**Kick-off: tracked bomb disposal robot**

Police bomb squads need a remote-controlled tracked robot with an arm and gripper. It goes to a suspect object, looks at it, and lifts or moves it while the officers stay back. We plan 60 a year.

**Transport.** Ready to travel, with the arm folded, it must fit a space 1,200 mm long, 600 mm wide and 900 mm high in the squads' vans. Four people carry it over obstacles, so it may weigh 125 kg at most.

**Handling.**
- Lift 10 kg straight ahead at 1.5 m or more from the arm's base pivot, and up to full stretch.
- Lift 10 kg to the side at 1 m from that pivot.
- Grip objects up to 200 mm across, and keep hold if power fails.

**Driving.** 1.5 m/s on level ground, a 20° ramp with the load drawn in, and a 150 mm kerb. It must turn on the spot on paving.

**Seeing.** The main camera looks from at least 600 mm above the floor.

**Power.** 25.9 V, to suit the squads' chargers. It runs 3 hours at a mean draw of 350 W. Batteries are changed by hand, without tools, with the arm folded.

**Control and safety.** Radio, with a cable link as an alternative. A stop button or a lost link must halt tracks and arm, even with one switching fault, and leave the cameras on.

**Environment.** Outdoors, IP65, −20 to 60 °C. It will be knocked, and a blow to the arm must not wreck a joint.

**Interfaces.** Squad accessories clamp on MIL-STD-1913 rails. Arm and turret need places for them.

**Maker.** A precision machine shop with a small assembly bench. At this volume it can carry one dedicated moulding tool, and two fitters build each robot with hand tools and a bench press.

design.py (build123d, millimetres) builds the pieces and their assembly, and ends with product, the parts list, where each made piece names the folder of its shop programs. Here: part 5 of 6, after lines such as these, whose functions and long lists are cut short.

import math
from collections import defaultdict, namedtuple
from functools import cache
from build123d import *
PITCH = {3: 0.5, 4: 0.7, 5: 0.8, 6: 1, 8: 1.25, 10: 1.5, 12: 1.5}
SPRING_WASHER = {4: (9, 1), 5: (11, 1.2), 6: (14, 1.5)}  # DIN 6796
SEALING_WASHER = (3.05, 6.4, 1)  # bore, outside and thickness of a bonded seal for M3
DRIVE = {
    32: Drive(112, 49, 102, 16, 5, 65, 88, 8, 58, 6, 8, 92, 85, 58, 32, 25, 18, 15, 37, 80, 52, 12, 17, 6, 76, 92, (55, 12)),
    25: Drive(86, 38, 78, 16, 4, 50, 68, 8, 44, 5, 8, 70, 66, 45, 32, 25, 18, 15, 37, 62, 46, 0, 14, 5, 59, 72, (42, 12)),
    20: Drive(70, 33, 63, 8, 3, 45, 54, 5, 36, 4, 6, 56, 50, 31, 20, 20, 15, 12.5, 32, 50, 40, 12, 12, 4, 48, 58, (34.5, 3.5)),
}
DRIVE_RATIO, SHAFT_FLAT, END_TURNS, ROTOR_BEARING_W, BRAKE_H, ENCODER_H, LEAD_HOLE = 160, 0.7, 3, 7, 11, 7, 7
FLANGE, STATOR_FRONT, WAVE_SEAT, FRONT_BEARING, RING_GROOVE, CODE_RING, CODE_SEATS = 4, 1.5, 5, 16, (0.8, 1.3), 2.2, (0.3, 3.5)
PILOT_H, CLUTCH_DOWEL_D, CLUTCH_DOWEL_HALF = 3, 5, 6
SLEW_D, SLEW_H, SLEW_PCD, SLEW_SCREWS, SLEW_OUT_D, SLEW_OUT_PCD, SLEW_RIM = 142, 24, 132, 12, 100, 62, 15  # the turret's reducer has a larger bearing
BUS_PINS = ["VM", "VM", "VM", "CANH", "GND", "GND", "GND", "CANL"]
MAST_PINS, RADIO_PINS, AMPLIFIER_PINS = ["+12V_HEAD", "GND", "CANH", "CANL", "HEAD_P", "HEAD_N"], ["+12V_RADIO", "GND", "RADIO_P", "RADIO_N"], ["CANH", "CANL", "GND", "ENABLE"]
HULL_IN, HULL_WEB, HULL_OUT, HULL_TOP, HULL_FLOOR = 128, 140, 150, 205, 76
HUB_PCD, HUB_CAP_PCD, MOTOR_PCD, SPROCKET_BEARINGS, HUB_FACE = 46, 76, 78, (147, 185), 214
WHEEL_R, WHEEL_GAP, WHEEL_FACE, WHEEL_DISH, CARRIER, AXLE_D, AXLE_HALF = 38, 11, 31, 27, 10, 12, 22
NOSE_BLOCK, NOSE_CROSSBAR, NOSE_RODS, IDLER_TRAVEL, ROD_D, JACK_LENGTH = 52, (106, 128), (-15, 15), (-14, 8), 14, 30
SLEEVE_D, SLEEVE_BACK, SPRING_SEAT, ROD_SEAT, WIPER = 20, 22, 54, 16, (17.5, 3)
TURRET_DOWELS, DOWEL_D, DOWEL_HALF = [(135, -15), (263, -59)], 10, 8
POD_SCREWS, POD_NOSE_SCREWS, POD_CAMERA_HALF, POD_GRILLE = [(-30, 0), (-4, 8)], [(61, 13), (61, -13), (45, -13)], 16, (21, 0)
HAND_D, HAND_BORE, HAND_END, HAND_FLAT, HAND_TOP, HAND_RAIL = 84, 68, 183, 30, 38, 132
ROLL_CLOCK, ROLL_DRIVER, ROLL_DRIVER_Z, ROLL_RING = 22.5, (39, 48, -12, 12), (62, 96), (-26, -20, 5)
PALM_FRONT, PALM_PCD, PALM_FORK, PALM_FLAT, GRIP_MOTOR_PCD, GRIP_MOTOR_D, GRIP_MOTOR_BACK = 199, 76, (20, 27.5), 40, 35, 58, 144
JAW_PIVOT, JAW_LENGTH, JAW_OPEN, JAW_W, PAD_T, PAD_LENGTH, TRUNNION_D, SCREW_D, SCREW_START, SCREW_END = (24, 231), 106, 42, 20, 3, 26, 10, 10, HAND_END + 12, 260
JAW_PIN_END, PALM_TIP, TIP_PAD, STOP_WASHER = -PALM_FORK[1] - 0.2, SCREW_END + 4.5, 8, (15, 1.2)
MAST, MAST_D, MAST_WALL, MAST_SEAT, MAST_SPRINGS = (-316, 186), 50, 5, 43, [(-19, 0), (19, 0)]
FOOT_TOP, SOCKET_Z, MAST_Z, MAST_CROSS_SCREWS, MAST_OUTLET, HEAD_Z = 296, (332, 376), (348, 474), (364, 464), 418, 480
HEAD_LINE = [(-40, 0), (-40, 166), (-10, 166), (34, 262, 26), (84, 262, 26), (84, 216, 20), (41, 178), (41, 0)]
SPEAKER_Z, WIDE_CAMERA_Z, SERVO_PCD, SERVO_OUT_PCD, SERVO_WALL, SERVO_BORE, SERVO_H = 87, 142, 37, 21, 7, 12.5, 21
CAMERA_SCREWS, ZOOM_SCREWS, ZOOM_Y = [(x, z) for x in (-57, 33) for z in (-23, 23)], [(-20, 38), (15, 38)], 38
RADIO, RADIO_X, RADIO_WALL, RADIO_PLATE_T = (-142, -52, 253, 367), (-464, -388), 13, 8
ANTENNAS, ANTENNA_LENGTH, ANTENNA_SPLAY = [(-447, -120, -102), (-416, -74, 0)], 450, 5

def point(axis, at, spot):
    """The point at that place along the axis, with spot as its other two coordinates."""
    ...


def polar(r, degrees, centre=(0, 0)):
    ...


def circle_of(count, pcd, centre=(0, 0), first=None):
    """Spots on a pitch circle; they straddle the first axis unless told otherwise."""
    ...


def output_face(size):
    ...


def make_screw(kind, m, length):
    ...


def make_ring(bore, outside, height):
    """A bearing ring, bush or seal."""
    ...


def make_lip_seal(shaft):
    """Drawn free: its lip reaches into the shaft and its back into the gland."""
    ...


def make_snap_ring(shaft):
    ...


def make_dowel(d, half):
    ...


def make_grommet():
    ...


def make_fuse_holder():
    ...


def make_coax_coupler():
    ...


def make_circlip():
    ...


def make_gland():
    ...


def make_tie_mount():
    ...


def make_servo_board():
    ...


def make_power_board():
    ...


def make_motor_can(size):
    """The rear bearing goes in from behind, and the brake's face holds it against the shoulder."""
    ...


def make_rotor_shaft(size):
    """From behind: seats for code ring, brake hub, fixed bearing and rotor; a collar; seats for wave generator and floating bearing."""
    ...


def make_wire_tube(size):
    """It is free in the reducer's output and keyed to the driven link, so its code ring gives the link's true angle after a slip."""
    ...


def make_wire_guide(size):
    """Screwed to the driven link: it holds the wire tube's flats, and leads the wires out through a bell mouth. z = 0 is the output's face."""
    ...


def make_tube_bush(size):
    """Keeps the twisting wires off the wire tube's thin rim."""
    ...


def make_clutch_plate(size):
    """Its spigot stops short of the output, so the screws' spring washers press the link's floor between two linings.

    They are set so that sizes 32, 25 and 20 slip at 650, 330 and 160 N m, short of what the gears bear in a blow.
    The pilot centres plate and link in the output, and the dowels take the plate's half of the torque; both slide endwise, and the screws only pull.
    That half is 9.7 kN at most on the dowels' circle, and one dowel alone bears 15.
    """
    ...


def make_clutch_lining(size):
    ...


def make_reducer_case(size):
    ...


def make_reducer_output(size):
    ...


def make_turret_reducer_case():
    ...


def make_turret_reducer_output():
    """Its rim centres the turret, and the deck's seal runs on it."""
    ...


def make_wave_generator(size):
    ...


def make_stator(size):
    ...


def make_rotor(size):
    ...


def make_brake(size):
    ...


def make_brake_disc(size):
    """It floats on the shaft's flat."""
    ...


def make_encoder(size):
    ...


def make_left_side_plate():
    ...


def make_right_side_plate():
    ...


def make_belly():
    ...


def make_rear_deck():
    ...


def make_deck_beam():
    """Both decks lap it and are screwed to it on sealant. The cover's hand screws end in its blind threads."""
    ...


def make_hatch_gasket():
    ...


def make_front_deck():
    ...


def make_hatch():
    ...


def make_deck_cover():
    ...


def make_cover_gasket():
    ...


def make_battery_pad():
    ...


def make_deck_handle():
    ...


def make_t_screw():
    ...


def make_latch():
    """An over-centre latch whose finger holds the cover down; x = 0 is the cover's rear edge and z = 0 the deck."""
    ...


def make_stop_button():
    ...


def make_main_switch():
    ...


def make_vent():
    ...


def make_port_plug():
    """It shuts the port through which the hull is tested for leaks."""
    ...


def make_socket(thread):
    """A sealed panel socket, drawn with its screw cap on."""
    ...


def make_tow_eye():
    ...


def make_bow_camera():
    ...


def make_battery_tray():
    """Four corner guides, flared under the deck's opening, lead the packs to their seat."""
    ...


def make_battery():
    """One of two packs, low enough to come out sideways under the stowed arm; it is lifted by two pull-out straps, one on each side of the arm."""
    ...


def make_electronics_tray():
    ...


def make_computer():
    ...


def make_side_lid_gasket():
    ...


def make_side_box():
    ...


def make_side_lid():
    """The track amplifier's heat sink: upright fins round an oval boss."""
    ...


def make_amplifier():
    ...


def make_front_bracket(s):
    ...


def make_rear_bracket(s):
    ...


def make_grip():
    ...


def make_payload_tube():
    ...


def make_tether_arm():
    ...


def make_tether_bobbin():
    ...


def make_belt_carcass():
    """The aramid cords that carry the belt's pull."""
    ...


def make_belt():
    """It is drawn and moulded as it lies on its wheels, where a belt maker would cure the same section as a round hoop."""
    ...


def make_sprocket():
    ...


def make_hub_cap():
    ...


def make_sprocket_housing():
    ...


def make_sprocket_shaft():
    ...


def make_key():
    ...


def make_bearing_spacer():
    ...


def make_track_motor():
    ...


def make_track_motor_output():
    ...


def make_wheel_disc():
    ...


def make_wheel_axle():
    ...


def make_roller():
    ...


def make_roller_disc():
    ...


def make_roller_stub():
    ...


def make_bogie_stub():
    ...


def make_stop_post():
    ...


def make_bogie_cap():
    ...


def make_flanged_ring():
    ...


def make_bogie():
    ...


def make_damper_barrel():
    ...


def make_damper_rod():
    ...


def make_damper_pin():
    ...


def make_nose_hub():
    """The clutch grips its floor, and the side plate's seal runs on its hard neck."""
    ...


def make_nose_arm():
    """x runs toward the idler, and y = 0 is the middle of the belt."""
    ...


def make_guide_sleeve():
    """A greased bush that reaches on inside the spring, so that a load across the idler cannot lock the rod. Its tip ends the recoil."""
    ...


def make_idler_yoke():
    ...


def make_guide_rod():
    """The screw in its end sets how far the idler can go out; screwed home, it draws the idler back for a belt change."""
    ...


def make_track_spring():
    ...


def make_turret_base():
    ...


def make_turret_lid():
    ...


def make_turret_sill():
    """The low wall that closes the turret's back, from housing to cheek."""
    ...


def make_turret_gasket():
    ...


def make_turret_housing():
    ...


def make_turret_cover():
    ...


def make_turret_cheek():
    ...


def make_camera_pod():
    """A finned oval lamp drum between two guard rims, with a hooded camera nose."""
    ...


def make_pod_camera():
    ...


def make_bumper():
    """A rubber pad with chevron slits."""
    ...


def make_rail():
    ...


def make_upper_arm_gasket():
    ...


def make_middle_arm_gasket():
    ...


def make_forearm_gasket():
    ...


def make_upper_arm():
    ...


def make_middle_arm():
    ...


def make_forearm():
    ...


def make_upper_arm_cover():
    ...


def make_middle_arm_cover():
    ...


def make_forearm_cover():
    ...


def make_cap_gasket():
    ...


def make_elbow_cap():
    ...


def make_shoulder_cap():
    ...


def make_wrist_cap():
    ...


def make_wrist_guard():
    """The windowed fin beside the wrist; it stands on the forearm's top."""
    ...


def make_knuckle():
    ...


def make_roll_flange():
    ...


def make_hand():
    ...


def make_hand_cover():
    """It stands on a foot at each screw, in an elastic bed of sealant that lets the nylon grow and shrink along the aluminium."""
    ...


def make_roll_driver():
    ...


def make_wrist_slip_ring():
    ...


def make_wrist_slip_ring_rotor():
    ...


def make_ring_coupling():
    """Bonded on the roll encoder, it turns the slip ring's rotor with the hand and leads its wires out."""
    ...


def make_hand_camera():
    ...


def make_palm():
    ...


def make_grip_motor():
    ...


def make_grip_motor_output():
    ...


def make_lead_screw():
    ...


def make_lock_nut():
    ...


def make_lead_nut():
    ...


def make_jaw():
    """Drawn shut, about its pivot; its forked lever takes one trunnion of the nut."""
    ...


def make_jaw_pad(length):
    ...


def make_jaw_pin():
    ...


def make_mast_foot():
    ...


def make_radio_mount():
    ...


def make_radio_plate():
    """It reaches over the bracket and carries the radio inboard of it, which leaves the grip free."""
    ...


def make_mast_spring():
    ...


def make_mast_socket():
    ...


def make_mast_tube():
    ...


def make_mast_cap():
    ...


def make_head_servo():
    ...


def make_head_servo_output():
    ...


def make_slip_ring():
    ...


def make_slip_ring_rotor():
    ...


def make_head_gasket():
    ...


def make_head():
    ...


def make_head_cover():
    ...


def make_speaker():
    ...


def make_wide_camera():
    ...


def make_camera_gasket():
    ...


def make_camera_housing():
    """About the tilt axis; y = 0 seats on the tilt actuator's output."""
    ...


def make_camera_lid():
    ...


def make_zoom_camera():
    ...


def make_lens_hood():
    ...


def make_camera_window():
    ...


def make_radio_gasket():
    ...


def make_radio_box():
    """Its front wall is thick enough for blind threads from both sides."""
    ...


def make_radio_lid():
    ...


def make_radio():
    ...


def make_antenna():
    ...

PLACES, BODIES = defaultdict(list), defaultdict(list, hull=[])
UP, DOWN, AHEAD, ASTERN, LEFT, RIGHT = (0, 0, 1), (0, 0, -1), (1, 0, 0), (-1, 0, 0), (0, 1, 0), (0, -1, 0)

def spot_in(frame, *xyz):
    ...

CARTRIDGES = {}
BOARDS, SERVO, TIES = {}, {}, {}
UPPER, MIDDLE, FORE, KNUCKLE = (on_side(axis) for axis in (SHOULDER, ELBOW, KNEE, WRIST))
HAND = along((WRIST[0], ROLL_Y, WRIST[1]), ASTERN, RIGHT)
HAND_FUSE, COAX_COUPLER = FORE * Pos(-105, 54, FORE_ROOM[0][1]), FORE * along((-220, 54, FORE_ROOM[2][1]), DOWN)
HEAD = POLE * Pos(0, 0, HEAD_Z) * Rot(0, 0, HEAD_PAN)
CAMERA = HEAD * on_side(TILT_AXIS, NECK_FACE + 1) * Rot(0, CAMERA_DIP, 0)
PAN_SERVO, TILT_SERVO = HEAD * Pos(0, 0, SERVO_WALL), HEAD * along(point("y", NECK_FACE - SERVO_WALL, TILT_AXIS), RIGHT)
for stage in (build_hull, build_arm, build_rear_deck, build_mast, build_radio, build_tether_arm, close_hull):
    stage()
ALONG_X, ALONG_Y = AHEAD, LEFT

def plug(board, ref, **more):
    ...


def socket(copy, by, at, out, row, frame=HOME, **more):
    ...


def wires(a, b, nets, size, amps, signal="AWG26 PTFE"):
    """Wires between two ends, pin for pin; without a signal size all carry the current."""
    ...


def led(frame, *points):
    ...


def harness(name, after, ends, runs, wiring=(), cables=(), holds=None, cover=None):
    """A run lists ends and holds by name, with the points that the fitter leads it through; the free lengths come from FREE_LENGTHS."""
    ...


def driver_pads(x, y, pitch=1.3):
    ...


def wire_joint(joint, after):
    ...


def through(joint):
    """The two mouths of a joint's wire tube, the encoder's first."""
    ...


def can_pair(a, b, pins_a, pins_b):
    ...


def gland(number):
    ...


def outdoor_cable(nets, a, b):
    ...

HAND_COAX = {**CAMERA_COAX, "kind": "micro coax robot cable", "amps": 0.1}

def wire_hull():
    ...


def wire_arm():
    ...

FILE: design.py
def wire_hand():
    """Two thin wires, the CAN pair and the coax cross the wrist pitch to the slip ring; beyond it nothing flexes."""
    roll, (end, _, front), control = CARTRIDGES["wrist roll"]["frame"], ROLL_RING, ["VM_HAND", "GND", "CANH", "CANL"]
    ends = {"bus": plug(SERVO["wrist pitch"], "J1", fitted_in_place=True), "fuse": socket("Hand fuse-1", "spade 4.8", (-12, 0, 9), ASTERN, ALONG_Y, HAND_FUSE, pitch=8),
            "coupler": socket("Coax coupler-1", "SMA", (-11, 0, 7), ASTERN, ALONG_Y, COAX_COUPLER, fitted_in_place=True),
            "ring": socket("Wrist slip ring-1", "lead", (0, 0, front), UP, ALONG_Y, roll, pitch=1.5)}
    wiring = [["VM", "bus.1", "fuse.1", "AWG16 silicone red", 3.7], ["VM_HAND", "fuse.2", "ring.1", "AWG22 flex PTFE red", 3.7], ["GND", "bus.5", "ring.2", "AWG22 flex PTFE black", 3.7]]
    run = ["bus", "forearm tie", spot_in(KNUCKLE, 26, 67, -6), *through("wrist pitch"), spot_in(KNUCKLE, -10, -58, 0), through("wrist roll")[1], "ring"]
    harness("hand", "@hand", ends, [run, ["forearm tie", "fuse"], ["forearm tie", "coupler"]], wiring, [can_pair("bus", "ring", BUS_PINS, control), {**HAND_COAX, "from": "coupler", "to": "ring"}])
    wire_joint("wrist roll", "Roll driver-1")
    rings = [socket("Wrist slip ring rotor-1", "lead", (x, 0, end), DOWN, ALONG_Y, roll, pitch=1.4) for x in (1.6, -1.6)]
    gripper = socket("Gripper motor-1", "JST PH 4", (GRIP_MOTOR_D / 2, 0, HAND_END - 22), AHEAD, ALONG_Y, HAND)
    camera = socket("Hand camera-1", "solder", (PALM_FLAT + 8, 0, HAND_END), DOWN, ALONG_Y, HAND, pitch=2)
    for name, a, b, nets, size, amps in (("roll driver", rings[0], driver_pads(6.5, -6, 1.5), control, "AWG22 PTFE", 3.6), ("gripper", driver_pads(6.5, 5), gripper, control, "AWG24 PTFE", 1.7)):
        harness(name, "Roll driver-1", {"a": a, "b": b}, [["a", "b"]], wires("a", "b", nets, size, amps), cover="twisted")
    harness("hand camera", "Roll driver-1", {"ring": rings[1], "camera": camera}, [["ring", "camera"]], cables=[{**HAND_COAX, "from": "ring"}])


def wire_mast_and_radio():
    power, rotor, stator = "Power board-1", PLACES["Slip ring rotor"][0], PLACES["Slip ring"][0]
    ends = {"board": plug(power, "J12", fitted_in_place=True), "slip ring": socket("Slip ring rotor-1", "mould", (0, 0, 4), DOWN, ALONG_Y, rotor)}
    run = ["board", "left front cable tie", "left rear cable tie", "mast tie", "deck gland", [-385, 150, 340], [-400, 182, 405], "mast gland", "slip ring"]
    harness("mast", "@head", ends, [run], cables=[outdoor_cable(MAST_PINS, "board", "slip ring")], holds={"deck gland": gland(2), "mast gland": gland(3)})
    servo, video, back = MAST_PINS[:4], MAST_PINS[:2] + MAST_PINS[4:], HEAD_LINE[-1][0] - 20
    wide = [socket("Wide camera-1", by, (back, 0, WIDE_CAMERA_Z + z), ASTERN, ALONG_Y, HEAD) for by, z in (("JST GH 2", -5.5), ("JST GH 4", 0), ("JST GH 4", 5.5))]
    pan = [socket("Head servo-1", "JST GH 4", (0, y, SERVO_H), UP, ALONG_X, PAN_SERVO) for y in (15, -15)]
    rings = [socket("Slip ring-1", "lead", (0, y, 34), UP, ALONG_X, stator) for y in (3, -3)]
    tilt_way = ["neck tie", *led(TILT_SERVO, (0, 0, SERVO_H)), *led(CAMERA, (0, 6, 0), (-32, 16, 0))]
    for name, a, b, nets, way in (("pan servo", rings[0], pan[0], servo, []), ("wide camera", rings[1], wide[1], video, []),
                                  ("tilt servo", pan[1], socket("Head servo-2", "JST GH 4", (*polar(21.5, 235), 10), (*polar(1, 235), 0), UP, TILT_SERVO), servo, ["head tie"]),
                                  ("zoom camera", wide[2], socket("Zoom camera-1", "JST GH 4", (-26, ZOOM_Y, 0), ASTERN, UP, CAMERA), video, tilt_way),
                                  ("loudspeaker", wide[0], socket("Loudspeaker-1", "lead", (back, 6, SPEAKER_Z), ASTERN, ALONG_Y, HEAD), ["AUDIO_P", "AUDIO_N"], [])):
        harness(name, "Zoom camera-1", {"a": a, "b": b}, [["a", *way, "b"]], wires("a", "b", nets, "AWG26 PTFE", 0.8), cover="twisted")
    face = RADIO_X[1] - RADIO_WALL - 20
    ends = {"board": plug(power, "J13"), "radio": socket("Radio-1", "JST XH 4", (face, -106, 318), ASTERN, ALONG_Y, fitted_in_place=True)}
    run = ["board", "right front cable tie", "right rear cable tie", "deck gland", [-318, -90, 296], "box gland", "radio"]
    harness("radio", "Cable gland-4", ends, [run], cables=[outdoor_cable(RADIO_PINS, "board", "radio")], holds={"deck gland": gland(1), "box gland": gland(4)})
    for k, ((x, y, _), port) in enumerate(zip(ANTENNAS, (-112, -90)), 1):
        ends = {"radio": socket("Radio-1", "U.FL", (face, port, 288), ASTERN, ALONG_Y, exit=list(UP)), "antenna": socket(f"Antenna-{k}", "SMA", (x, y, RADIO[3] - 7), DOWN, ALONG_X)}
        harness(f"antenna {k}", f"Antenna-{k}", ends, [["radio", "antenna"]], cables=[{"kind": "micro coax", "d": 1.13, "from": "radio", "to": "antenna", "amps": 0.1}])


for stage in (wire_hull, wire_arm, wire_mast_and_radio):
    stage()


# ==== The product

AL, AL_HARD, AL_SHEET, STEEL, STAINLESS, BRONZE = "aluminium 6061-T6", "aluminium 7075-T6", "aluminium 5052-H32", "alloy steel 42CrMo4", "stainless steel 303", "phosphor bronze"
TAN, BLACK, GREY, NYLON, RUBBER, LENS, BRIGHT, BLUED = "#8b846c paint", "#1c1c1f paint", "#33363a paint", "#1e1e20 plastic", "black rubber", "#15181f plastic", "stainless steel", "blackened steel"
ANODISED, PLATED, FLAKED, NICKEL = "#1c1c1f anodised", "zinc steel", "zinc flake steel", "nickel"
REDUCER = "strain wave reducer, CSG gear set size {} 160:1, in a case built to order with crossed roller bearing, lip seal, pilot and dowel holes"
TURRET_REDUCER = "strain wave reducer, SHG gear set size 32 160:1, in a flanged case built to order with crossed roller bearing for 580 N m of tilt"
ENCODER = "dual absolute encoder {} mm, 17 bit, SPI"
TRACK_MOTOR = "flat brushless servo motor 24 V 500 W with 20:1 gearhead, brake 3 N m and encoder"
GRIP_MOTOR = "flat outrunner servo gearmotor 24 V 40 W 10:1 with encoder and CAN driver"
WRIST_RING = "capsule slip ring 12.5 mm, 2 ways 5 A, a data pair and a 50 ohm coax way"
HEAD_SERVO = "sealed hollow servo actuator 12 V 5 W 300:1 with absolute encoder and CAN driver"


def threads(d, axis, a, b, spots=((0, 0),), male=False):
    return [{"male": male, "d": d, "pitch": PITCH.get(d, 1.5), "from": list(point(axis, a, s)), "to": list(point(axis, b, s))} for s in spots]


def output_threads(size):
    d = DRIVE[size]
    return threads(d.out_m, "z", output_face(size), output_face(size) - 12, circle_of(d.out_n, d.out_pcd))


def made(folder, material, finish, **more):
    return {"folder": folder, "material": material, "finish": finish, **more}


def unit(name, grams, finish=BRIGHT, material="stainless steel 304", **more):
    return {"bought": name, "grams": grams, "finish": finish, "material": material, **more}


def screw(kind, m, length):
    """Every screw is set with medium thread lock, which also seals the threads that go through a wall."""
    if kind == "Washer":
        return unit(f"socket cap screw M{m}x{length} 12.9 zinc flake with captive conical spring washer and thread lock", round(m * m * (length + 3.5 * m) / 165), FLAKED, STEEL,
                    threads=threads(m, "z", 0, SPRING_WASHER[m][1] - length, male=True))
    standard = {"Cap": "ISO4762", "Button": "ISO7380", "Sunk": "ISO10642"}[kind]
    return {"bought": f"{standard} M{m}x{length}{' 12.9 zinc flake' * (kind == 'Cap')} with thread lock", "finish": FLAKED if kind == "Cap" else BRIGHT}


PANEL_THREAD, SOCKET_THREAD, SHOW_RUN = threads(22, "z", 0, -10, male=True), threads(12, "z", 0, -14, male=True), 300

if __name__ == "__main__":
    assembly = Compound(children=[
        *[place * make_left_side_plate() for place in PLACES["Left side plate"]],  # Left side plate
        *[place * make_front_bracket(1) for place in PLACES["Left front bracket"]],  # Left front bracket
        *[place * make_rear_bracket(1) for place in PLACES["Left rear bracket"]],  # Left rear bracket
        *[place * make_right_side_plate() for place in PLACES["Right side plate"]],  # Right side plate
        *[place * make_front_bracket(-1) for place in PLACES["Right front bracket"]],  # Right front bracket
        *[place * make_rear_bracket(-1) for place in PLACES["Right rear bracket"]],  # Right rear bracket
        *[place * make_belly() for place in PLACES["Belly"]],  # Belly
        *[place * make_rear_deck() for place in PLACES["Rear deck"]],  # Rear deck
        *[place * make_front_deck() for place in PLACES["Front deck"]],  # Front deck
        *[place * make_deck_beam() for place in PLACES["Deck beam"]],  # Deck beam
        *[place * make_hatch() for place in PLACES["Hatch"]],  # Hatch
        *[place * make_deck_cover() for place in PLACES["Deck cover"]],  # Deck cover
        *[place * make_cover_gasket() for place in PLACES["Cover gasket"]],  # Cover gasket
        *[place * make_hatch_gasket() for place in PLACES["Hatch gasket"]],  # Hatch gasket
        *[place * make_side_lid_gasket() for place in PLACES["Side lid gasket"]],  # Side lid gasket
        *[place * make_turret_gasket() for place in PLACES["Turret gasket"]],  # Turret gasket
        *[place * make_upper_arm_gasket() for place in PLACES["Upper arm gasket"]],  # Upper arm gasket
        *[place * make_middle_arm_gasket() for place in PLACES["Middle arm gasket"]],  # Middle arm gasket
        *[place * make_forearm_gasket() for place in PLACES["Forearm gasket"]],  # Forearm gasket
        *[place * make_cap_gasket() for place in PLACES["Cap gasket"]],  # Cap gasket
        *[place * make_head_gasket() for place in PLACES["Head gasket"]],  # Head gasket
        *[place * make_camera_gasket() for place in PLACES["Camera gasket"]],  # Camera gasket
        *[place * make_radio_gasket() for place in PLACES["Radio gasket"]],  # Radio gasket
        *[place * make_battery_pad() for place in PLACES["Battery pad"]],  # Battery pad
        *[place * make_deck_handle() for place in PLACES["Deck handle"]],  # Deck handle
        *[place * make_battery_tray() for place in PLACES["Battery tray"]],  # Battery tray
        *[place * make_electronics_tray() for place in PLACES["Electronics tray"]],  # Electronics tray
        *[place * make_side_box() for place in PLACES["Side box"]],  # Side box
        *[place * make_side_lid() for place in PLACES["Side lid"]],  # Side lid
        *[place * make_grip() for place in PLACES["Grip"]],  # Grip
        *[place * make_payload_tube() for place in PLACES["Payload tube"]],  # Payload tube
        *[place * make_tether_arm() for place in PLACES["Tether arm"]],  # Tether arm
        *[place * make_tether_bobbin() for place in PLACES["Tether bobbin"]],  # Tether bobbin
        *[place * make_belt() for place in PLACES["Track belt"]],  # Track belt
        *[place * make_sprocket() for place in PLACES["Sprocket"]],  # Sprocket
        *[place * make_hub_cap() for place in PLACES["Hub cap"]],  # Hub cap
        *[place * make_sprocket_housing() for place in PLACES["Sprocket housing"]],  # Sprocket housing
        *[place * make_sprocket_shaft() for place in PLACES["Sprocket shaft"]],  # Sprocket shaft
        *[place * make_bearing_spacer() for place in PLACES["Bearing spacer"]],  # Bearing spacer
        *[place * make_wheel_disc() for place in PLACES["Wheel disc"]],  # Wheel disc
        *[place * make_wheel_axle() for place in PLACES["Wheel axle"]],  # Wheel axle
        *[place * make_roller() for place in PLACES["Roller"]],  # Roller
        *[place * make_roller_disc() for place in PLACES["Roller disc"]],  # Roller disc
        *[place * make_roller_stub() for place in PLACES["Roller stub"]],  # Roller stub
        *[place * make_bogie_stub() for place in PLACES["Bogie stub"]],  # Bogie stub
        *[place * make_stop_post() for place in PLACES["Stop post"]],  # Stop post
        *[place * make_bogie_cap() for place in PLACES["Bogie cap"]],  # Bogie cap
        *[place * make_bogie() for place in PLACES["Bogie"]],  # Bogie
        *[place * make_nose_hub() for place in PLACES["Nose hub"]],  # Nose hub
        *[place * make_nose_arm() for place in PLACES["Nose arm"]],  # Nose arm
        *[place * make_idler_yoke() for place in PLACES["Idler yoke"]],  # Idler yoke
        *[place * make_guide_rod() for place in PLACES["Guide rod"]],  # Guide rod
        *[place * make_guide_sleeve() for place in PLACES["Guide sleeve"]],  # Guide sleeve
        *[place * make_track_spring() for place in PLACES["Track spring"]],  # Track spring
        *[place * make_motor_can(32) for place in PLACES["Motor can 32"]],  # Motor can 32
        *[place * make_rotor_shaft(32) for place in PLACES["Rotor shaft 32"]],  # Rotor shaft 32
        *[place * make_wire_tube(32) for place in PLACES["Wire tube 32"]],  # Wire tube 32
        *[place * make_clutch_plate(32) for place in PLACES["Clutch plate 32"]],  # Clutch plate 32
        *[place * make_clutch_lining(32) for place in PLACES["Clutch lining 32"]],  # Clutch lining 32
        *[place * make_wire_guide(32) for place in PLACES["Wire guide 32"]],  # Wire guide 32
        *[place * make_motor_can(25) for place in PLACES["Motor can 25"]],  # Motor can 25
        *[place * make_rotor_shaft(25) for place in PLACES["Rotor shaft 25"]],  # Rotor shaft 25
        *[place * make_wire_tube(25) for place in PLACES["Wire tube 25"]],  # Wire tube 25

        *[place * make_clutch_plate(25) for place in PLACES["Clutch plate 25"]],  # Clutch plate 25
        *[place * make_clutch_lining(25) for place in PLACES["Clutch lining 25"]],  # Clutch lining 25
        *[place * make_wire_guide(25) for place in PLACES["Wire guide 25"]],  # Wire guide 25
        *[place * make_motor_can(20) for place in PLACES["Motor can 20"]],  # Motor can 20
        *[place * make_rotor_shaft(20) for place in PLACES["Rotor shaft 20"]],  # Rotor shaft 20
        *[place * make_wire_tube(20) for place in PLACES["Wire tube 20"]],  # Wire tube 20
        *[place * make_clutch_plate(20) for place in PLACES["Clutch plate 20"]],  # Clutch plate 20
        *[place * make_clutch_lining(20) for place in PLACES["Clutch lining 20"]],  # Clutch lining 20
        *[place * make_wire_guide(20) for place in PLACES["Wire guide 20"]],  # Wire guide 20
        *[place * make_turret_base() for place in PLACES["Turret base"]],  # Turret base
        *[place * make_turret_lid() for place in PLACES["Turret lid"]],  # Turret lid
        *[place * make_turret_sill() for place in PLACES["Turret sill"]],  # Turret sill
        *[place * make_turret_housing() for place in PLACES["Turret housing"]],  # Turret housing
        *[place * make_turret_cover() for place in PLACES["Turret cover"]],  # Turret cover
        *[place * make_turret_cheek() for place in PLACES["Turret cheek"]],  # Turret cheek
        *[place * make_camera_pod() for place in PLACES["Camera pod"]],  # Camera pod
        *[place * make_bumper() for place in PLACES["Bumper pad"]],  # Bumper pad
        *[place * make_rail() for place in PLACES["Accessory rail"]],  # Accessory rail
        *[place * make_upper_arm() for place in PLACES["Upper arm"]],  # Upper arm
        *[place * make_middle_arm() for place in PLACES["Middle arm"]],  # Middle arm
        *[place * make_forearm() for place in PLACES["Forearm"]],  # Forearm
        *[place * make_upper_arm_cover() for place in PLACES["Upper arm cover"]],  # Upper arm cover
        *[place * make_middle_arm_cover() for place in PLACES["Middle arm cover"]],  # Middle arm cover
        *[place * make_forearm_cover() for place in PLACES["Forearm cover"]],  # Forearm cover
        *[place * make_elbow_cap() for place in PLACES["Elbow cap"]],  # Elbow cap
        *[place * make_shoulder_cap() for place in PLACES["Shoulder cap"]],  # Shoulder cap
        *[place * make_wrist_cap() for place in PLACES["Wrist cap"]],  # Wrist cap
        *[place * make_wrist_guard() for place in PLACES["Wrist guard"]],  # Wrist guard
        *[place * make_hand_cover() for place in PLACES["Hand cover"]],  # Hand cover
        *[place * make_ring_coupling() for place in PLACES["Slip ring coupling"]],  # Slip ring coupling
        *[place * make_knuckle() for place in PLACES["Knuckle"]],  # Knuckle
        *[place * make_roll_flange() for place in PLACES["Roll flange"]],  # Roll flange
        *[place * make_hand() for place in PLACES["Hand"]],  # Hand
        *[place * make_palm() for place in PLACES["Palm"]],  # Palm
        *[place * make_lead_screw() for place in PLACES["Lead screw"]],  # Lead screw
        *[place * make_lead_nut() for place in PLACES["Lead nut"]],  # Lead nut
        *[place * make_jaw() for place in PLACES["Jaw"]],  # Jaw
        *[place * make_jaw_pin() for place in PLACES["Jaw pin"]],  # Jaw pin
        *[place * make_jaw_pad(PAD_LENGTH) for place in PLACES["Jaw pad"]],  # Jaw pad
        *[place * make_jaw_pad(TIP_PAD) for place in PLACES["Tip pad"]],  # Tip pad
        *[place * make_mast_foot() for place in PLACES["Mast foot"]],  # Mast foot
        *[place * make_radio_mount() for place in PLACES["Radio mount"]],  # Radio mount
        *[place * make_radio_plate() for place in PLACES["Radio plate"]],  # Radio plate
        *[place * make_mast_socket() for place in PLACES["Mast socket"]],  # Mast socket
        *[place * make_mast_tube() for place in PLACES["Mast tube"]],  # Mast tube
        *[place * make_mast_cap() for place in PLACES["Mast cap"]],  # Mast cap
        *[place * make_head() for place in PLACES["Head"]],  # Head
        *[place * make_head_cover() for place in PLACES["Head cover"]],  # Head cover
        *[place * make_camera_housing() for place in PLACES["Camera housing"]],  # Camera housing
        *[place * make_camera_lid() for place in PLACES["Camera lid"]],  # Camera lid
        *[place * make_lens_hood() for place in PLACES["Lens hood"]],  # Lens hood
        *[place * make_radio_box() for place in PLACES["Radio box"]],  # Radio box
        *[place * make_radio_lid() for place in PLACES["Radio lid"]],  # Radio lid
        *[place * make_servo_board() for place in PLACES["Servo board"]],  # Servo board
        *[place * make_power_board() for place in PLACES["Power board"]],  # Power board
        *[place * make_turret_reducer_case() for place in PLACES["Turret reducer case"]],  # Turret reducer case
        *[place * make_turret_reducer_output() for place in PLACES["Turret reducer output"]],  # Turret reducer output
        *[place * make_wave_generator(32) for place in PLACES["Turret wave generator"]],  # Turret wave generator
        *[place * make_reducer_case(32) for place in PLACES["Reducer case 32"]],  # Reducer case 32
        *[place * make_reducer_output(32) for place in PLACES["Reducer output 32"]],  # Reducer output 32
        *[place * make_wave_generator(32) for place in PLACES["Wave generator 32"]],  # Wave generator 32
        *[place * make_stator(32) for place in PLACES["Stator 32"]],  # Stator 32
        *[place * make_rotor(32) for place in PLACES["Rotor 32"]],  # Rotor 32
        *[place * make_brake(32) for place in PLACES["Brake 32"]],  # Brake 32
        *[place * make_brake_disc(32) for place in PLACES["Brake disc 32"]],  # Brake disc 32
        *[place * make_encoder(32) for place in PLACES["Encoder 32"]],  # Encoder 32
        *[place * make_ring(23, 32.4, CODE_RING) for place in PLACES["Encoder motor ring 32"]],  # Encoder motor ring 32
        *[place * make_ring(17, 32.4, CODE_RING) for place in PLACES["Encoder output ring 32"]],  # Encoder output ring 32
        *[place * make_ring(28.8, 37, ROTOR_BEARING_W) for place in PLACES["Rotor bearing outer 32"]],  # Rotor bearing outer 32
        *[place * make_ring(25, 28.8, ROTOR_BEARING_W) for place in PLACES["Rotor bearing inner 32"]],  # Rotor bearing inner 32
        *[place * make_tube_bush(32) for place in PLACES["Tube bush 32"]],  # Tube bush 32
        *[place * make_reducer_case(25) for place in PLACES["Reducer case 25"]],  # Reducer case 25
        *[place * make_reducer_output(25) for place in PLACES["Reducer output 25"]],  # Reducer output 25
        *[place * make_wave_generator(25) for place in PLACES["Wave generator 25"]],  # Wave generator 25
        *[place * make_stator(25) for place in PLACES["Stator 25"]],  # Stator 25
        *[place * make_rotor(25) for place in PLACES["Rotor 25"]],  # Rotor 25
        *[place * make_brake(25) for place in PLACES["Brake 25"]],  # Brake 25
        *[place * make_brake_disc(25) for place in PLACES["Brake disc 25"]],  # Brake disc 25
        *[place * make_encoder(25) for place in PLACES["Encoder 25"]],  # Encoder 25
        *[place * make_ring(23, 32.4, CODE_RING) for place in PLACES["Encoder motor ring 25"]],  # Encoder motor ring 25
        *[place * make_ring(17, 32.4, CODE_RING) for place in PLACES["Encoder output ring 25"]],  # Encoder output ring 25
        *[place * make_ring(28.8, 37, ROTOR_BEARING_W) for place in PLACES["Rotor bearing outer 25"]],  # Rotor bearing outer 25
        *[place * make_ring(25, 28.8, ROTOR_BEARING_W) for place in PLACES["Rotor bearing inner 25"]],  # Rotor bearing inner 25
        *[place * make_tube_bush(25) for place in PLACES["Tube bush 25"]],  # Tube bush 25
        *[place * make_reducer_case(20) for place in PLACES["Reducer case 20"]],  # Reducer case 20
        *[place * make_reducer_output(20) for place in PLACES["Reducer output 20"]],  # Reducer output 20
        *[place * make_wave_generator(20) for place in PLACES["Wave generator 20"]],  # Wave generator 20
        *[place * make_stator(20) for place in PLACES["Stator 20"]],  # Stator 20
        *[place * make_rotor(20) for place in PLACES["Rotor 20"]],  # Rotor 20
        *[place * make_brake(20) for place in PLACES["Brake 20"]],  # Brake 20
        *[place * make_brake_disc(20) for place in PLACES["Brake disc 20"]],  # Brake disc 20
        *[place * make_encoder(20) for place in PLACES["Encoder 20"]],  # Encoder 20
        *[place * make_ring(18, 27.4, CODE_RING) for place in PLACES["Encoder motor ring 20"]],  # Encoder motor ring 20
        *[place * make_ring(14, 27.4, CODE_RING) for place in PLACES["Encoder output ring 20"]],  # Encoder output ring 20
        *[place * make_ring(23.8, 32, ROTOR_BEARING_W) for place in PLACES["Rotor bearing outer 20"]],  # Rotor bearing outer 20
        *[place * make_ring(20, 23.8, ROTOR_BEARING_W) for place in PLACES["Rotor bearing inner 20"]],  # Rotor bearing inner 20
        *[place * make_tube_bush(20) for place in PLACES["Tube bush 20"]],  # Tube bush 20
        *[place * make_ring(17.1, 28, 8) for place in PLACES["Wheel bearing outer"]],  # Wheel bearing outer
        *[place * make_ring(12, 17.1, 8) for place in PLACES["Wheel bearing inner"]],  # Wheel bearing inner
        *[place * make_ring(33.6, 52, 15) for place in PLACES["Sprocket bearing outer"]],  # Sprocket bearing outer
        *[place * make_ring(25, 33.6, 15) for place in PLACES["Sprocket bearing inner"]],  # Sprocket bearing inner
        *[place * make_ring(16.2, 26, 12) for place in PLACES["Screw bearing outer"]],  # Screw bearing outer
        *[place * make_ring(10, 16.2, 12) for place in PLACES["Screw bearing inner"]],  # Screw bearing inner
        *[place * make_flanged_ring() for place in PLACES["Axle bearing outer"]],  # Axle bearing outer
        *[place * make_ring(12, 17.1, 8) for place in PLACES["Axle bearing inner"]],  # Axle bearing inner
        *[place * make_ring(20, 24.04, 2 * CARRIER) for place in PLACES["Bogie bush"]],  # Bogie bush
        *[place * make_circlip() for place in PLACES["Circlip"]],  # Circlip
        *[place * make_snap_ring(25) for place in PLACES["Snap ring 25"]],  # Snap ring 25
        *[place * make_snap_ring(20) for place in PLACES["Snap ring 20"]],  # Snap ring 20
        *[place * make_key() for place in PLACES["Key"]],  # Key
        *[place * make_dowel(DOWEL_D, DOWEL_HALF) for place in PLACES["Dowel"]],  # Dowel
        *[place * make_dowel(CLUTCH_DOWEL_D, CLUTCH_DOWEL_HALF) for place in PLACES["Clutch dowel"]],  # Clutch dowel
        *[place * make_track_motor() for place in PLACES["Track motor"]],  # Track motor
        *[place * make_track_motor_output() for place in PLACES["Track motor output"]],  # Track motor output
        *[place * make_amplifier() for place in PLACES["Track amplifier"]],  # Track amplifier
        *[place * make_damper_barrel() for place in PLACES["Damper barrel"]],  # Damper barrel
        *[place * make_damper_rod() for place in PLACES["Damper rod"]],  # Damper rod
        *[place * make_damper_pin() for place in PLACES["Damper pin"]],  # Damper pin
        *[place * make_battery() for place in PLACES["Battery"]],  # Battery
        *[place * make_computer() for place in PLACES["Computer"]],  # Computer
        *[place * make_stop_button() for place in PLACES["Stop button"]],  # Stop button
        *[place * make_main_switch() for place in PLACES["Main switch"]],  # Main switch
        *[place * make_socket(22) for place in PLACES["Charge socket"]],  # Charge socket
        *[place * make_socket(12) for place in PLACES["Tether socket"]],  # Tether socket
        *[place * make_socket(12) for place in PLACES["Payload socket"]],  # Payload socket
        *[place * make_vent() for place in PLACES["Vent"]],  # Vent
        *[place * make_port_plug() for place in PLACES["Port plug"]],  # Port plug
        *[place * make_gland() for place in PLACES["Cable gland"]],  # Cable gland
        *[place * make_tie_mount() for place in PLACES["Tie mount"]],  # Tie mount
        *[place * make_t_screw() for place in PLACES["T-screw"]],  # T-screw
        *[place * make_latch() for place in PLACES["Draw latch"]],  # Draw latch
        *[place * make_tow_eye() for place in PLACES["Tow eye"]],  # Tow eye
        *[place * make_pod_camera() for place in PLACES["Turret camera"]],  # Turret camera
        *[place * make_bow_camera() for place in PLACES["Bow camera"]],  # Bow camera
        *[place * make_hand_camera() for place in PLACES["Hand camera"]],  # Hand camera
        *[place * make_roll_driver() for place in PLACES["Roll driver"]],  # Roll driver
        *[place * make_grip_motor() for place in PLACES["Gripper motor"]],  # Gripper motor
        *[place * make_grip_motor_output() for place in PLACES["Gripper motor output"]],  # Gripper motor output
        *[place * make_ring(10.1, 16, 1) for place in PLACES["Screw shim"]],  # Screw shim
        *[place * make_lock_nut() for place in PLACES["Lock nut"]],  # Lock nut
        *[place * make_ring(5.3, *STOP_WASHER) for place in PLACES["Stop washer"]],  # Stop washer
        *[place * make_fuse_holder() for place in PLACES["Hand fuse"]],  # Hand fuse
        *[place * make_coax_coupler() for place in PLACES["Coax coupler"]],  # Coax coupler
        *[place * make_ring(*SEALING_WASHER) for place in PLACES["Sealing washer"]],  # Sealing washer
        *[place * make_grommet() for place in PLACES["Grommet"]],  # Grommet
        *[place * make_ring(0, SLEEVE_D + 0.4, 4.5) for place in PLACES["Blanking plug"]],  # Blanking plug
        *[place * make_ring(31.4, 42.2, 4) for place in PLACES["Shaft seal"]],  # Shaft seal
        *[place * make_lip_seal(70) for place in PLACES["Lip seal 70"]],  # Lip seal 70
        *[place * make_lip_seal(86) for place in PLACES["Lip seal 86"]],  # Lip seal 86
        *[place * make_lip_seal(100) for place in PLACES["Lip seal 100"]],  # Lip seal 100
        *[place * make_lip_seal(112) for place in PLACES["Lip seal 112"]],  # Lip seal 112
        *[place * make_ring(ROD_D - 0.4, WIPER[0] + 0.2, WIPER[1]) for place in PLACES["Rod wiper"]],  # Rod wiper
        *[place * make_belt_carcass() for place in PLACES["Belt carcass"]],  # Belt carcass
        *[place * make_mast_spring() for place in PLACES["Mast spring mount"]],  # Mast spring mount
        *[place * make_head_servo() for place in PLACES["Head servo"]],  # Head servo
        *[place * make_head_servo_output() for place in PLACES["Head servo output"]],  # Head servo output
        *[place * make_slip_ring() for place in PLACES["Slip ring"]],  # Slip ring
        *[place * make_slip_ring_rotor() for place in PLACES["Slip ring rotor"]],  # Slip ring rotor
        *[place * make_wrist_slip_ring() for place in PLACES["Wrist slip ring"]],  # Wrist slip ring
        *[place * make_wrist_slip_ring_rotor() for place in PLACES["Wrist slip ring rotor"]],  # Wrist slip ring rotor
        *[place * make_speaker() for place in PLACES["Loudspeaker"]],  # Loudspeaker
        *[place * make_wide_camera() for place in PLACES["Wide camera"]],  # Wide camera
        *[place * make_zoom_camera() for place in PLACES["Zoom camera"]],  # Zoom camera
        *[place * make_camera_window() for place in PLACES["Camera window"]],  # Camera window
        *[place * make_radio() for place in PLACES["Radio"]],  # Radio
        *[place * make_antenna() for place in PLACES["Antenna"]],  # Antenna
        *[place * make_screw("Button", 3, 6) for place in PLACES["Button screw M3x6"]],  # Button screw M3x6
        *[place * make_screw("Button", 3, 8) for place in PLACES["Button screw M3x8"]],  # Button screw M3x8
        *[place * make_screw("Button", 3, 10) for place in PLACES["Button screw M3x10"]],  # Button screw M3x10
        *[place * make_screw("Button", 3, 25) for place in PLACES["Button screw M3x25"]],  # Button screw M3x25
        *[place * make_screw("Button", 4, 6) for place in PLACES["Button screw M4x6"]],  # Button screw M4x6
        *[place * make_screw("Button", 4, 8) for place in PLACES["Button screw M4x8"]],  # Button screw M4x8
        *[place * make_screw("Button", 4, 10) for place in PLACES["Button screw M4x10"]],  # Button screw M4x10
        *[place * make_screw("Button", 4, 12) for place in PLACES["Button screw M4x12"]],  # Button screw M4x12
        *[place * make_screw("Button", 4, 25) for place in PLACES["Button screw M4x25"]],  # Button screw M4x25
        *[place * make_screw("Button", 5, 8) for place in PLACES["Button screw M5x8"]],  # Button screw M5x8
        *[place * make_screw("Button", 5, 10) for place in PLACES["Button screw M5x10"]],  # Button screw M5x10
        *[place * make_screw("Button", 5, 12) for place in PLACES["Button screw M5x12"]],  # Button screw M5x12
        *[place * make_screw("Button", 5, 16) for place in PLACES["Button screw M5x16"]],  # Button screw M5x16
        *[place * make_screw("Button", 6, 16) for place in PLACES["Button screw M6x16"]],  # Button screw M6x16
        *[place * make_screw("Button", 8, 12) for place in PLACES["Button screw M8x12"]],  # Button screw M8x12
        *[place * make_screw("Button", 10, 25) for place in PLACES["Button screw M10x25"]],  # Button screw M10x25
        *[place * make_screw("Button", 10, 30) for place in PLACES["Button screw M10x30"]],  # Button screw M10x30
        *[place * make_screw("Cap", 3, 10) for place in PLACES["Cap screw M3x10"]],  # Cap screw M3x10
        *[place * make_screw("Cap", 3, 20) for place in PLACES["Cap screw M3x20"]],  # Cap screw M3x20
        *[place * make_screw("Cap", 3, 45) for place in PLACES["Cap screw M3x45"]],  # Cap screw M3x45
        *[place * make_screw("Cap", 4, 12) for place in PLACES["Cap screw M4x12"]],  # Cap screw M4x12
        *[place * make_screw("Cap", 4, 16) for place in PLACES["Cap screw M4x16"]],  # Cap screw M4x16
        *[place * make_screw("Cap", 4, 25) for place in PLACES["Cap screw M4x25"]],  # Cap screw M4x25
        *[place * make_screw("Cap", 4, 50) for place in PLACES["Cap screw M4x50"]],  # Cap screw M4x50
        *[place * make_screw("Cap", 4, 70) for place in PLACES["Cap screw M4x70"]],  # Cap screw M4x70
        *[place * make_screw("Cap", 5, 12) for place in PLACES["Cap screw M5x12"]],  # Cap screw M5x12
        *[place * make_screw("Cap", 5, 16) for place in PLACES["Cap screw M5x16"]],  # Cap screw M5x16
        *[place * make_screw("Cap", 5, 20) for place in PLACES["Cap screw M5x20"]],  # Cap screw M5x20
        *[place * make_screw("Cap", 5, 35) for place in PLACES["Cap screw M5x35"]],  # Cap screw M5x35
        *[place * make_screw("Cap", 5, 55) for place in PLACES["Cap screw M5x55"]],  # Cap screw M5x55
        *[place * make_screw("Cap", 5, 65) for place in PLACES["Cap screw M5x65"]],  # Cap screw M5x65
        *[place * make_screw("Cap", 6, 16) for place in PLACES["Cap screw M6x16"]],  # Cap screw M6x16
        *[place * make_screw("Cap", 6, 20) for place in PLACES["Cap screw M6x20"]],  # Cap screw M6x20
        *[place * make_screw("Cap", 6, 25) for place in PLACES["Cap screw M6x25"]],  # Cap screw M6x25
        *[place * make_screw("Cap", 6, 40) for place in PLACES["Cap screw M6x40"]],  # Cap screw M6x40
        *[place * make_screw("Cap", 8, 25) for place in PLACES["Cap screw M8x25"]],  # Cap screw M8x25
        *[place * make_screw("Sunk", 3, 8) for place in PLACES["Sunk screw M3x8"]],  # Sunk screw M3x8
        *[place * make_screw("Sunk", 4, 6) for place in PLACES["Sunk screw M4x6"]],  # Sunk screw M4x6
        *[place * make_screw("Sunk", 6, 16) for place in PLACES["Sunk screw M6x16"]],  # Sunk screw M6x16
        *[place * make_screw("Sunk", 6, 20) for place in PLACES["Sunk screw M6x20"]],  # Sunk screw M6x20
        *[place * make_screw("Washer", 4, 10) for place in PLACES["Washer screw M4x10"]],  # Washer screw M4x10
        *[place * make_screw("Washer", 4, 16) for place in PLACES["Washer screw M4x16"]],  # Washer screw M4x16
        *[place * make_screw("Washer", 5, 16) for place in PLACES["Washer screw M5x16"]],  # Washer screw M5x16
        *[place * make_screw("Washer", 6, 16) for place in PLACES["Washer screw M6x16"]],  # Washer screw M6x16
    ])

    product = {
        "name": "Tracked bomb disposal robot",
        "yearly": 60,
        # Each "BEARING" is of the sealed 2RS kind and greased for life; it is listed by its size alone
        "pieces": {
            "Left side plate": made("left_side_plate", AL, TAN),
            "Left front bracket": made("left_front_bracket", AL_HARD, ANODISED),
            "Left rear bracket": made("left_rear_bracket", AL_HARD, ANODISED),
            "Right side plate": made("right_side_plate", AL, TAN),
            "Right front bracket": made("right_front_bracket", AL_HARD, ANODISED),
            "Right rear bracket": made("right_rear_bracket", AL_HARD, ANODISED),
            "Belly": made("belly", AL_SHEET, TAN),
            "Rear deck": made("rear_deck", AL_SHEET, TAN),
            "Front deck": made("front_deck", AL, TAN),
            "Deck beam": made("deck_beam", AL, ANODISED),
            "Hatch": made("hatch", AL_SHEET, "#3d444d paint"),
            "Deck cover": made("deck_cover", AL, TAN),
            "Cover gasket": made("cover_gasket", "foam", RUBBER),
            "Hatch gasket": made("hatch_gasket", "foam", RUBBER),
            "Side lid gasket": made("side_lid_gasket", "foam", RUBBER),
            "Turret gasket": made("turret_gasket", "foam", RUBBER),
            "Upper arm gasket": made("upper_arm_gasket", "foam", RUBBER),
            "Middle arm gasket": made("middle_arm_gasket", "foam", RUBBER),
            "Forearm gasket": made("forearm_gasket", "foam", RUBBER),
            "Cap gasket": made("cap_gasket", "foam", RUBBER),
            "Head gasket": made("head_gasket", "foam", RUBBER),
            "Camera gasket": made("camera_gasket", "foam", RUBBER),
            "Radio gasket": made("radio_gasket", "foam", RUBBER),
            "Battery pad": made("battery_pad", "foam", RUBBER),
            "Deck handle": made("deck_handle", "PA12", NYLON),
            "Battery tray": made("battery_tray", "PA12", NYLON),
            "Electronics tray": made("electronics_tray", AL, "aluminium"),
            "Side box": made("side_box", AL, TAN),
            "Side lid": made("side_lid", AL, TAN),
            "Grip": made("grip", AL, ANODISED),
            "Payload tube": made("payload_tube", AL, ANODISED),
            "Tether arm": made("tether_arm", AL, ANODISED),
            "Tether bobbin": made("tether_bobbin", STAINLESS, BRIGHT),
            "Track belt": made("track_belt", "rubber NR", RUBBER),
            "Sprocket": made("sprocket", AL, ANODISED),
            "Hub cap": made("hub_cap", "PA12", NYLON),
            "Sprocket housing": made("sprocket_housing", AL, ANODISED),
            "Sprocket shaft": made("sprocket_shaft", STEEL, PLATED),
            "Bearing spacer": made("bearing_spacer", AL, "aluminium"),
            "Wheel disc": made("wheel_disc", AL, ANODISED),
            "Wheel axle": made("wheel_axle", STAINLESS, BRIGHT),
            "Roller": made("roller", AL, ANODISED),
            "Roller disc": made("roller_disc", AL, ANODISED),
            "Roller stub": made("roller_stub", STAINLESS, BRIGHT),
            "Bogie stub": made("bogie_stub", STAINLESS, BRIGHT),
            "Stop post": made("stop_post", STAINLESS, BRIGHT),
            "Bogie cap": made("bogie_cap", AL, TAN),
            "Bogie": made("bogie", AL_HARD, TAN),
            "Nose hub": made("nose_hub", AL_HARD, ANODISED),
            "Nose arm": made("nose_arm", AL_HARD, TAN),
            "Idler yoke": made("idler_yoke", AL_HARD, TAN),
            "Guide rod": made("guide_rod", STEEL, "chrome"),
            "Guide sleeve": made("guide_sleeve", BRONZE, "bronze"),
            "Track spring": made("track_spring", "spring steel", "#1f4fb0 paint"),
            "Motor can 32": made("motor_can_32", AL, ANODISED),
            "Rotor shaft 32": made("rotor_shaft_32", STAINLESS, BRIGHT),
            "Wire tube 32": made("wire_tube_32", AL, ANODISED),
            "Clutch plate 32": made("clutch_plate_32", STEEL, PLATED),
            "Clutch lining 32": made("clutch_lining_32", BRONZE, "bronze"),
            "Wire guide 32": made("wire_guide_32", "PA12", NYLON),
            "Motor can 25": made("motor_can_25", AL, ANODISED),
            "Rotor shaft 25": made("rotor_shaft_25", STAINLESS, BRIGHT),
            "Wire tube 25": made("wire_tube_25", AL, ANODISED),
            "Clutch plate 25": made("clutch_plate_25", STEEL, PLATED),
            "Clutch lining 25": made("clutch_lining_25", BRONZE, "bronze"),
            "Wire guide 25": made("wire_guide_25", "PA12", NYLON),
            "Motor can 20": made("motor_can_20", AL, ANODISED),
            "Rotor shaft 20": made("rotor_shaft_20", STAINLESS, BRIGHT),
            "Wire tube 20": made("wire_tube_20", AL, ANODISED),
            "Clutch plate 20": made("clutch_plate_20", STEEL, PLATED),
            "Clutch lining 20": made("clutch_lining_20", BRONZE, "bronze"),
            "Wire guide 20": made("wire_guide_20", "PA12", NYLON),
            "Turret base": made("turret_base", AL_HARD, TAN),
            "Turret lid": made("turret_lid", AL_SHEET, TAN),
            "Turret sill": made("turret_sill", AL, TAN),
            "Turret housing": made("turret_housing", AL, TAN),
            "Turret cover": made("turret_cover", AL, TAN),
            "Turret cheek": made("turret_cheek", AL, TAN),
            "Camera pod": made("camera_pod", "PA12", NYLON),
            "Bumper pad": made("bumper_pad", "rubber EPDM", "#48505a rubber"),
            "Accessory rail": made("accessory_rail", AL, ANODISED),
            "Upper arm": made("upper_arm", AL_HARD, TAN),
            "Middle arm": made("middle_arm", AL_HARD, TAN),
            "Forearm": made("forearm", AL_HARD, TAN),
            "Upper arm cover": made("upper_arm_cover", AL, TAN),
            "Middle arm cover": made("middle_arm_cover", AL, TAN),
            "Forearm cover": made("forearm_cover", AL, TAN),
            "Elbow cap": made("elbow_cap", "PA12", NYLON),
            "Shoulder cap": made("shoulder_cap", "PA12", NYLON),
            "Wrist cap": made("wrist_cap", "PA12", NYLON),
            "Wrist guard": made("wrist_guard", "PA12", NYLON),
            "Hand cover": made("hand_cover", "PA12", NYLON),
            "Slip ring coupling": made("slip_ring_coupling", "PA12", NYLON),
            "Knuckle": made("knuckle", AL_HARD, ANODISED),
            "Roll flange": made("roll_flange", AL_HARD, ANODISED),
            "Hand": made("hand", AL, TAN),
            "Palm": made("palm", AL_HARD, ANODISED),
            "Lead screw": made("lead_screw", STAINLESS, BRIGHT, threads=threads(SCREW_D, "z", SCREW_END, SCREW_START, male=True)),
            "Lead nut": made("lead_nut", BRONZE, "bronze", threads=threads(SCREW_D, "z", 7, -7)),
            "Jaw": made("jaw", AL_HARD, ANODISED),
            "Jaw pin": made("jaw_pin", STEEL, NICKEL),
            "Jaw pad": made("jaw_pad", "rubber NBR", RUBBER),
            "Tip pad": made("tip_pad", "rubber NBR", RUBBER),
            "Mast foot": made("mast_foot", AL, ANODISED),
            "Radio mount": made("radio_mount", AL, ANODISED),
            "Radio plate": made("radio_plate", AL, ANODISED),
            "Mast socket": made("mast_socket", AL, ANODISED),
            "Mast tube": made("mast_tube", AL, ANODISED, threads=threads(12, "x", 1 - MAST_D / 2, MAST_WALL - MAST_D / 2, [(0, MAST_OUTLET)])),
            "Mast cap": made("mast_cap", AL, ANODISED),
            "Head": made("head", AL, TAN),
            "Head cover": made("head_cover", AL, TAN),
            "Camera housing": made("camera_housing", AL, TAN),
            "Camera lid": made("camera_lid", AL_SHEET, TAN),
            "Lens hood": made("lens_hood", AL, ANODISED),
            "Radio box": made("radio_box", AL, GREY),
            "Radio lid": made("radio_lid", AL_SHEET, GREY),
            "Servo board": made("servo_board", "FR4", "green plastic"),
            "Power board": made("power_board", "FR4", "green plastic"),
            "Turret reducer case": unit(TURRET_REDUCER, 1900, NICKEL, STEEL, threads=threads(5, "z", FLANGE, FLANGE + 12, circle_of(DRIVE[32].case_n, DRIVE[32].case_pcd))),
            "Turret reducer output": unit(TURRET_REDUCER, 1300, NICKEL, STEEL, threads=threads(6, "z", output_face(32), output_face(32) - 12, circle_of(DRIVE[32].out_n, SLEW_OUT_PCD))),
            "Turret wave generator": unit(TURRET_REDUCER, 200, NICKEL, STEEL),
            "Reducer case 32": unit(REDUCER.format(32), 1250, NICKEL, STEEL),
            "Reducer output 32": unit(REDUCER.format(32), 950, NICKEL, STEEL, threads=output_threads(32)),
            "Wave generator 32": unit(REDUCER.format(32), 200, NICKEL, STEEL),
            "Stator 32": unit("frameless motor 85x26 24 V 220 W 2.9 N m", 495, "copper", "electrical steel M270-35A"),
            "Rotor 32": unit("frameless motor 85x26 24 V 220 W 2.9 N m", 220, NICKEL, STEEL),
            "Brake 32": unit("spring-applied brake 24 V 3.5 N m", 230, PLATED, STEEL),
            "Brake disc 32": unit("spring-applied brake 24 V 3.5 N m", 15, PLATED, STEEL),
            "Encoder 32": unit(ENCODER.format(60), 15, NYLON, "PBT-GF30"),
            "Encoder motor ring 32": unit(ENCODER.format(60), 4),
            "Encoder output ring 32": unit(ENCODER.format(60), 6),
            "Rotor bearing outer 32": {"bought": "BEARING 6805"},
            "Rotor bearing inner 32": {"bought": "BEARING 6805"},
            "Tube bush 32": unit("nylon cable bush for a 15 mm hole", 1, NYLON, "PA6"),
            "Reducer case 25": unit(REDUCER.format(25), 600, NICKEL, STEEL),
            "Reducer output 25": unit(REDUCER.format(25), 480, NICKEL, STEEL, threads=output_threads(25)),
            "Wave generator 25": unit(REDUCER.format(25), 110, NICKEL, STEEL),
            "Stator 25": unit("frameless motor 66x26 24 V 150 W 1.8 N m", 320, "copper", "electrical steel M270-35A"),
            "Rotor 25": unit("frameless motor 66x26 24 V 150 W 1.8 N m", 130, NICKEL, STEEL),
            "Brake 25": unit("spring-applied brake 24 V 2 N m", 150, PLATED, STEEL),
            "Brake disc 25": unit("spring-applied brake 24 V 2 N m", 15, PLATED, STEEL),
            "Encoder 25": unit(ENCODER.format(54), 15, NYLON, "PBT-GF30"),
            "Encoder motor ring 25": unit(ENCODER.format(54), 4),
            "Encoder output ring 25": unit(ENCODER.format(54), 6),
            "Rotor bearing outer 25": {"bought": "BEARING 6805"},
            "Rotor bearing inner 25": {"bought": "BEARING 6805"},
            "Tube bush 25": unit("nylon cable bush for a 15 mm hole", 1, NYLON, "PA6"),
            "Reducer case 20": unit(REDUCER.format(20), 320, NICKEL, STEEL),
            "Reducer output 20": unit(REDUCER.format(20), 280, NICKEL, STEEL, threads=output_threads(20)),
            "Wave generator 20": unit(REDUCER.format(20), 60, NICKEL, STEEL),
            "Stator 20": unit("frameless motor 50x14 24 V 70 W 0.5 N m", 110, "copper", "electrical steel M270-35A"),
            "Rotor 20": unit("frameless motor 50x14 24 V 70 W 0.5 N m", 35, NICKEL, STEEL),
            "Brake 20": unit("spring-applied brake 24 V 0.6 N m", 80, PLATED, STEEL),
            "Brake disc 20": unit("spring-applied brake 24 V 0.6 N m", 15, PLATED, STEEL),
            "Encoder 20": unit(ENCODER.format(48), 15, NYLON, "PBT-GF30"),
            "Encoder motor ring 20": unit(ENCODER.format(48), 4),
            "Encoder output ring 20": unit(ENCODER.format(48), 6),
            "Rotor bearing outer 20": {"bought": "BEARING 6804"},
            "Rotor bearing inner 20": {"bought": "BEARING 6804"},
            "Tube bush 20": unit("nylon cable bush for a 12.5 mm hole", 1, NYLON, "PA6"),
            "Wheel bearing outer": {"bought": "BEARING 6001"},
            "Wheel bearing inner": {"bought": "BEARING 6001"},
            "Sprocket bearing outer": {"bought": "BEARING 6205"},
            "Sprocket bearing inner": {"bought": "BEARING 6205"},
            "Screw bearing outer": unit("double-row angular contact bearing 3000-2RS 10x26x12", 13),
            "Screw bearing inner": unit("double-row angular contact bearing 3000-2RS 10x26x12", 13),
            "Axle bearing outer": unit("flanged ball bearing F6001-2RS 12x28x8", 16),
            "Axle bearing inner": unit("flanged ball bearing F6001-2RS 12x28x8", 7),
            "Bogie bush": unit("sintered bronze bush ISO 2795 20x24x20", 20, "bronze", "sintered bronze"),
            "Circlip": unit("circlip DIN 471 25", 2, BLUED, "spring steel", flexible=True),
            "Snap ring 25": unit("snap ring SW 25 for shafts", 1, BLUED, "spring steel", flexible=True),
            "Snap ring 20": unit("snap ring SW 20 for shafts", 1, BLUED, "spring steel", flexible=True),
            "Key": unit("parallel key DIN 6885 A 6x6x22", 6),
            "Dowel": unit("dowel pin ISO 8734 10x16", 10, material=STEEL),
            "Clutch dowel": unit("hardened dowel pin ISO 8734 5x12", 2, material=STEEL),
            "Track motor": unit(TRACK_MOTOR, 3300, BLACK, AL, threads=threads(6, "z", HULL_IN, HULL_IN - 14, circle_of(6, MOTOR_PCD))),
            "Track motor output": unit(TRACK_MOTOR, 200),
            "Track amplifier": unit("four-quadrant servo amplifier 24 V 30 A, 70 A peak, with CAN, enable input and brake output", 150, BLACK, AL),
            "Damper barrel": unit("hydraulic damper 12x9 with bushed eyes and end stops", 30, BLACK),
            "Damper rod": unit("hydraulic damper 12x9 with bushed eyes and end stops", 14),
            "Damper pin": unit("hardened shoulder screw 6x13 M5, zinc flake", 7, FLAKED, STEEL, threads=threads(5, "z", 0, -9, male=True)),
            "Battery": unit("lithium-ion battery pack 25.9 V 25 Ah with two lifting straps, protection circuit for use in parallel, thermistor, CAN gauge and 40 A slow fuse", 4900, NYLON, "PC-ABS V0"),
            "Computer": unit("embedded computer 12 V 10 W with Ethernet switch, four coax camera ports, CAN, four inputs, four outputs and inertial unit", 280, BLACK, AL),
            "Stop button": unit("emergency stop button 22 mm IP67, two normally closed contacts 24 V 3 A", 45, "#c0281e plastic", "PA6", threads=PANEL_THREAD),
            "Main switch": unit("rotary main switch 22 mm IP67 24 V 6 A", 40, NYLON, "PA6", threads=PANEL_THREAD),
            "Charge socket": unit("charge socket 22 mm IP67, 2 poles 15 A, with leads and cap", 40, threads=PANEL_THREAD),
            "Tether socket": unit("M12 socket IP67 for the tether spool, 12 V and single-pair Ethernet, with leads and cap", 18, threads=SOCKET_THREAD),
            "Payload socket": unit("M12 socket IP67 for a payload, 24 V and CAN, with leads and cap", 18, threads=SOCKET_THREAD),
            "Vent": unit("membrane vent M12x1.5", 3, NYLON, "PA6", threads=threads(12, "z", 0, -6, male=True)),
            "Port plug": unit("screw plug DIN 910 M12x1.5 with sealing ring", 18, threads=threads(12, "z", 0, -9, male=True)),
            "Cable gland": {"bought": "GLAND M12", "finish": NYLON},
            "Tie mount": unit("adhesive cable tie mount 13x13", 1, NYLON, "PA6"),
            "T-screw": unit("T-handle screw M6x25", 22, GREY, threads=threads(6, "z", 0, -25, male=True)),
            "Draw latch": unit("over-centre hold-down latch 70 mm", 50),
            "Tow eye": unit("eye bolt DIN 580 M8 with thread lock", 60, threads=threads(8, "z", 0, -13, male=True)),
            "Turret camera": unit("sealed drive camera with LED lamp, power over coax, 12 V 4 W", 60, LENS, AL,
                                  threads=[t for way in (1, -1) for t in threads(3, "y", way * POD_CAMERA_HALF, way * (POD_CAMERA_HALF - 6), POD_NOSE_SCREWS)]),
            "Bow camera": unit("sealed drive camera with LED lamps on an M12 stud, power over coax, 12 V 4 W", 110, LENS, AL, threads=threads(12, "z", 0, -8, male=True)),
            "Hand camera": unit("sealed miniature camera, power over coax, 12 V 1 W", 15, LENS, AL),
            "Roll driver": unit("miniature servo drive 24 V 5 A with CAN, two encoder ports and brake output", 20, BLACK, AL),
            "Gripper motor": unit(GRIP_MOTOR, 280, BLACK, threads=threads(3, "z", HAND_END - 4, HAND_END - 10, circle_of(4, GRIP_MOTOR_PCD))),
            "Gripper motor output": unit(GRIP_MOTOR, 15),
            "Screw shim": unit("shim ring DIN 988 10x16x1", 1),
            "Lock nut": {"bought": "ISO4035 M10 with thread lock", "finish": BRIGHT},
            "Stop washer": unit("washer ISO 7093 5", 1),
            "Hand fuse": unit("fuse holder with 4.8 tabs and mini blade fuse 32 V 5 A", 6, NYLON, "PA6"),
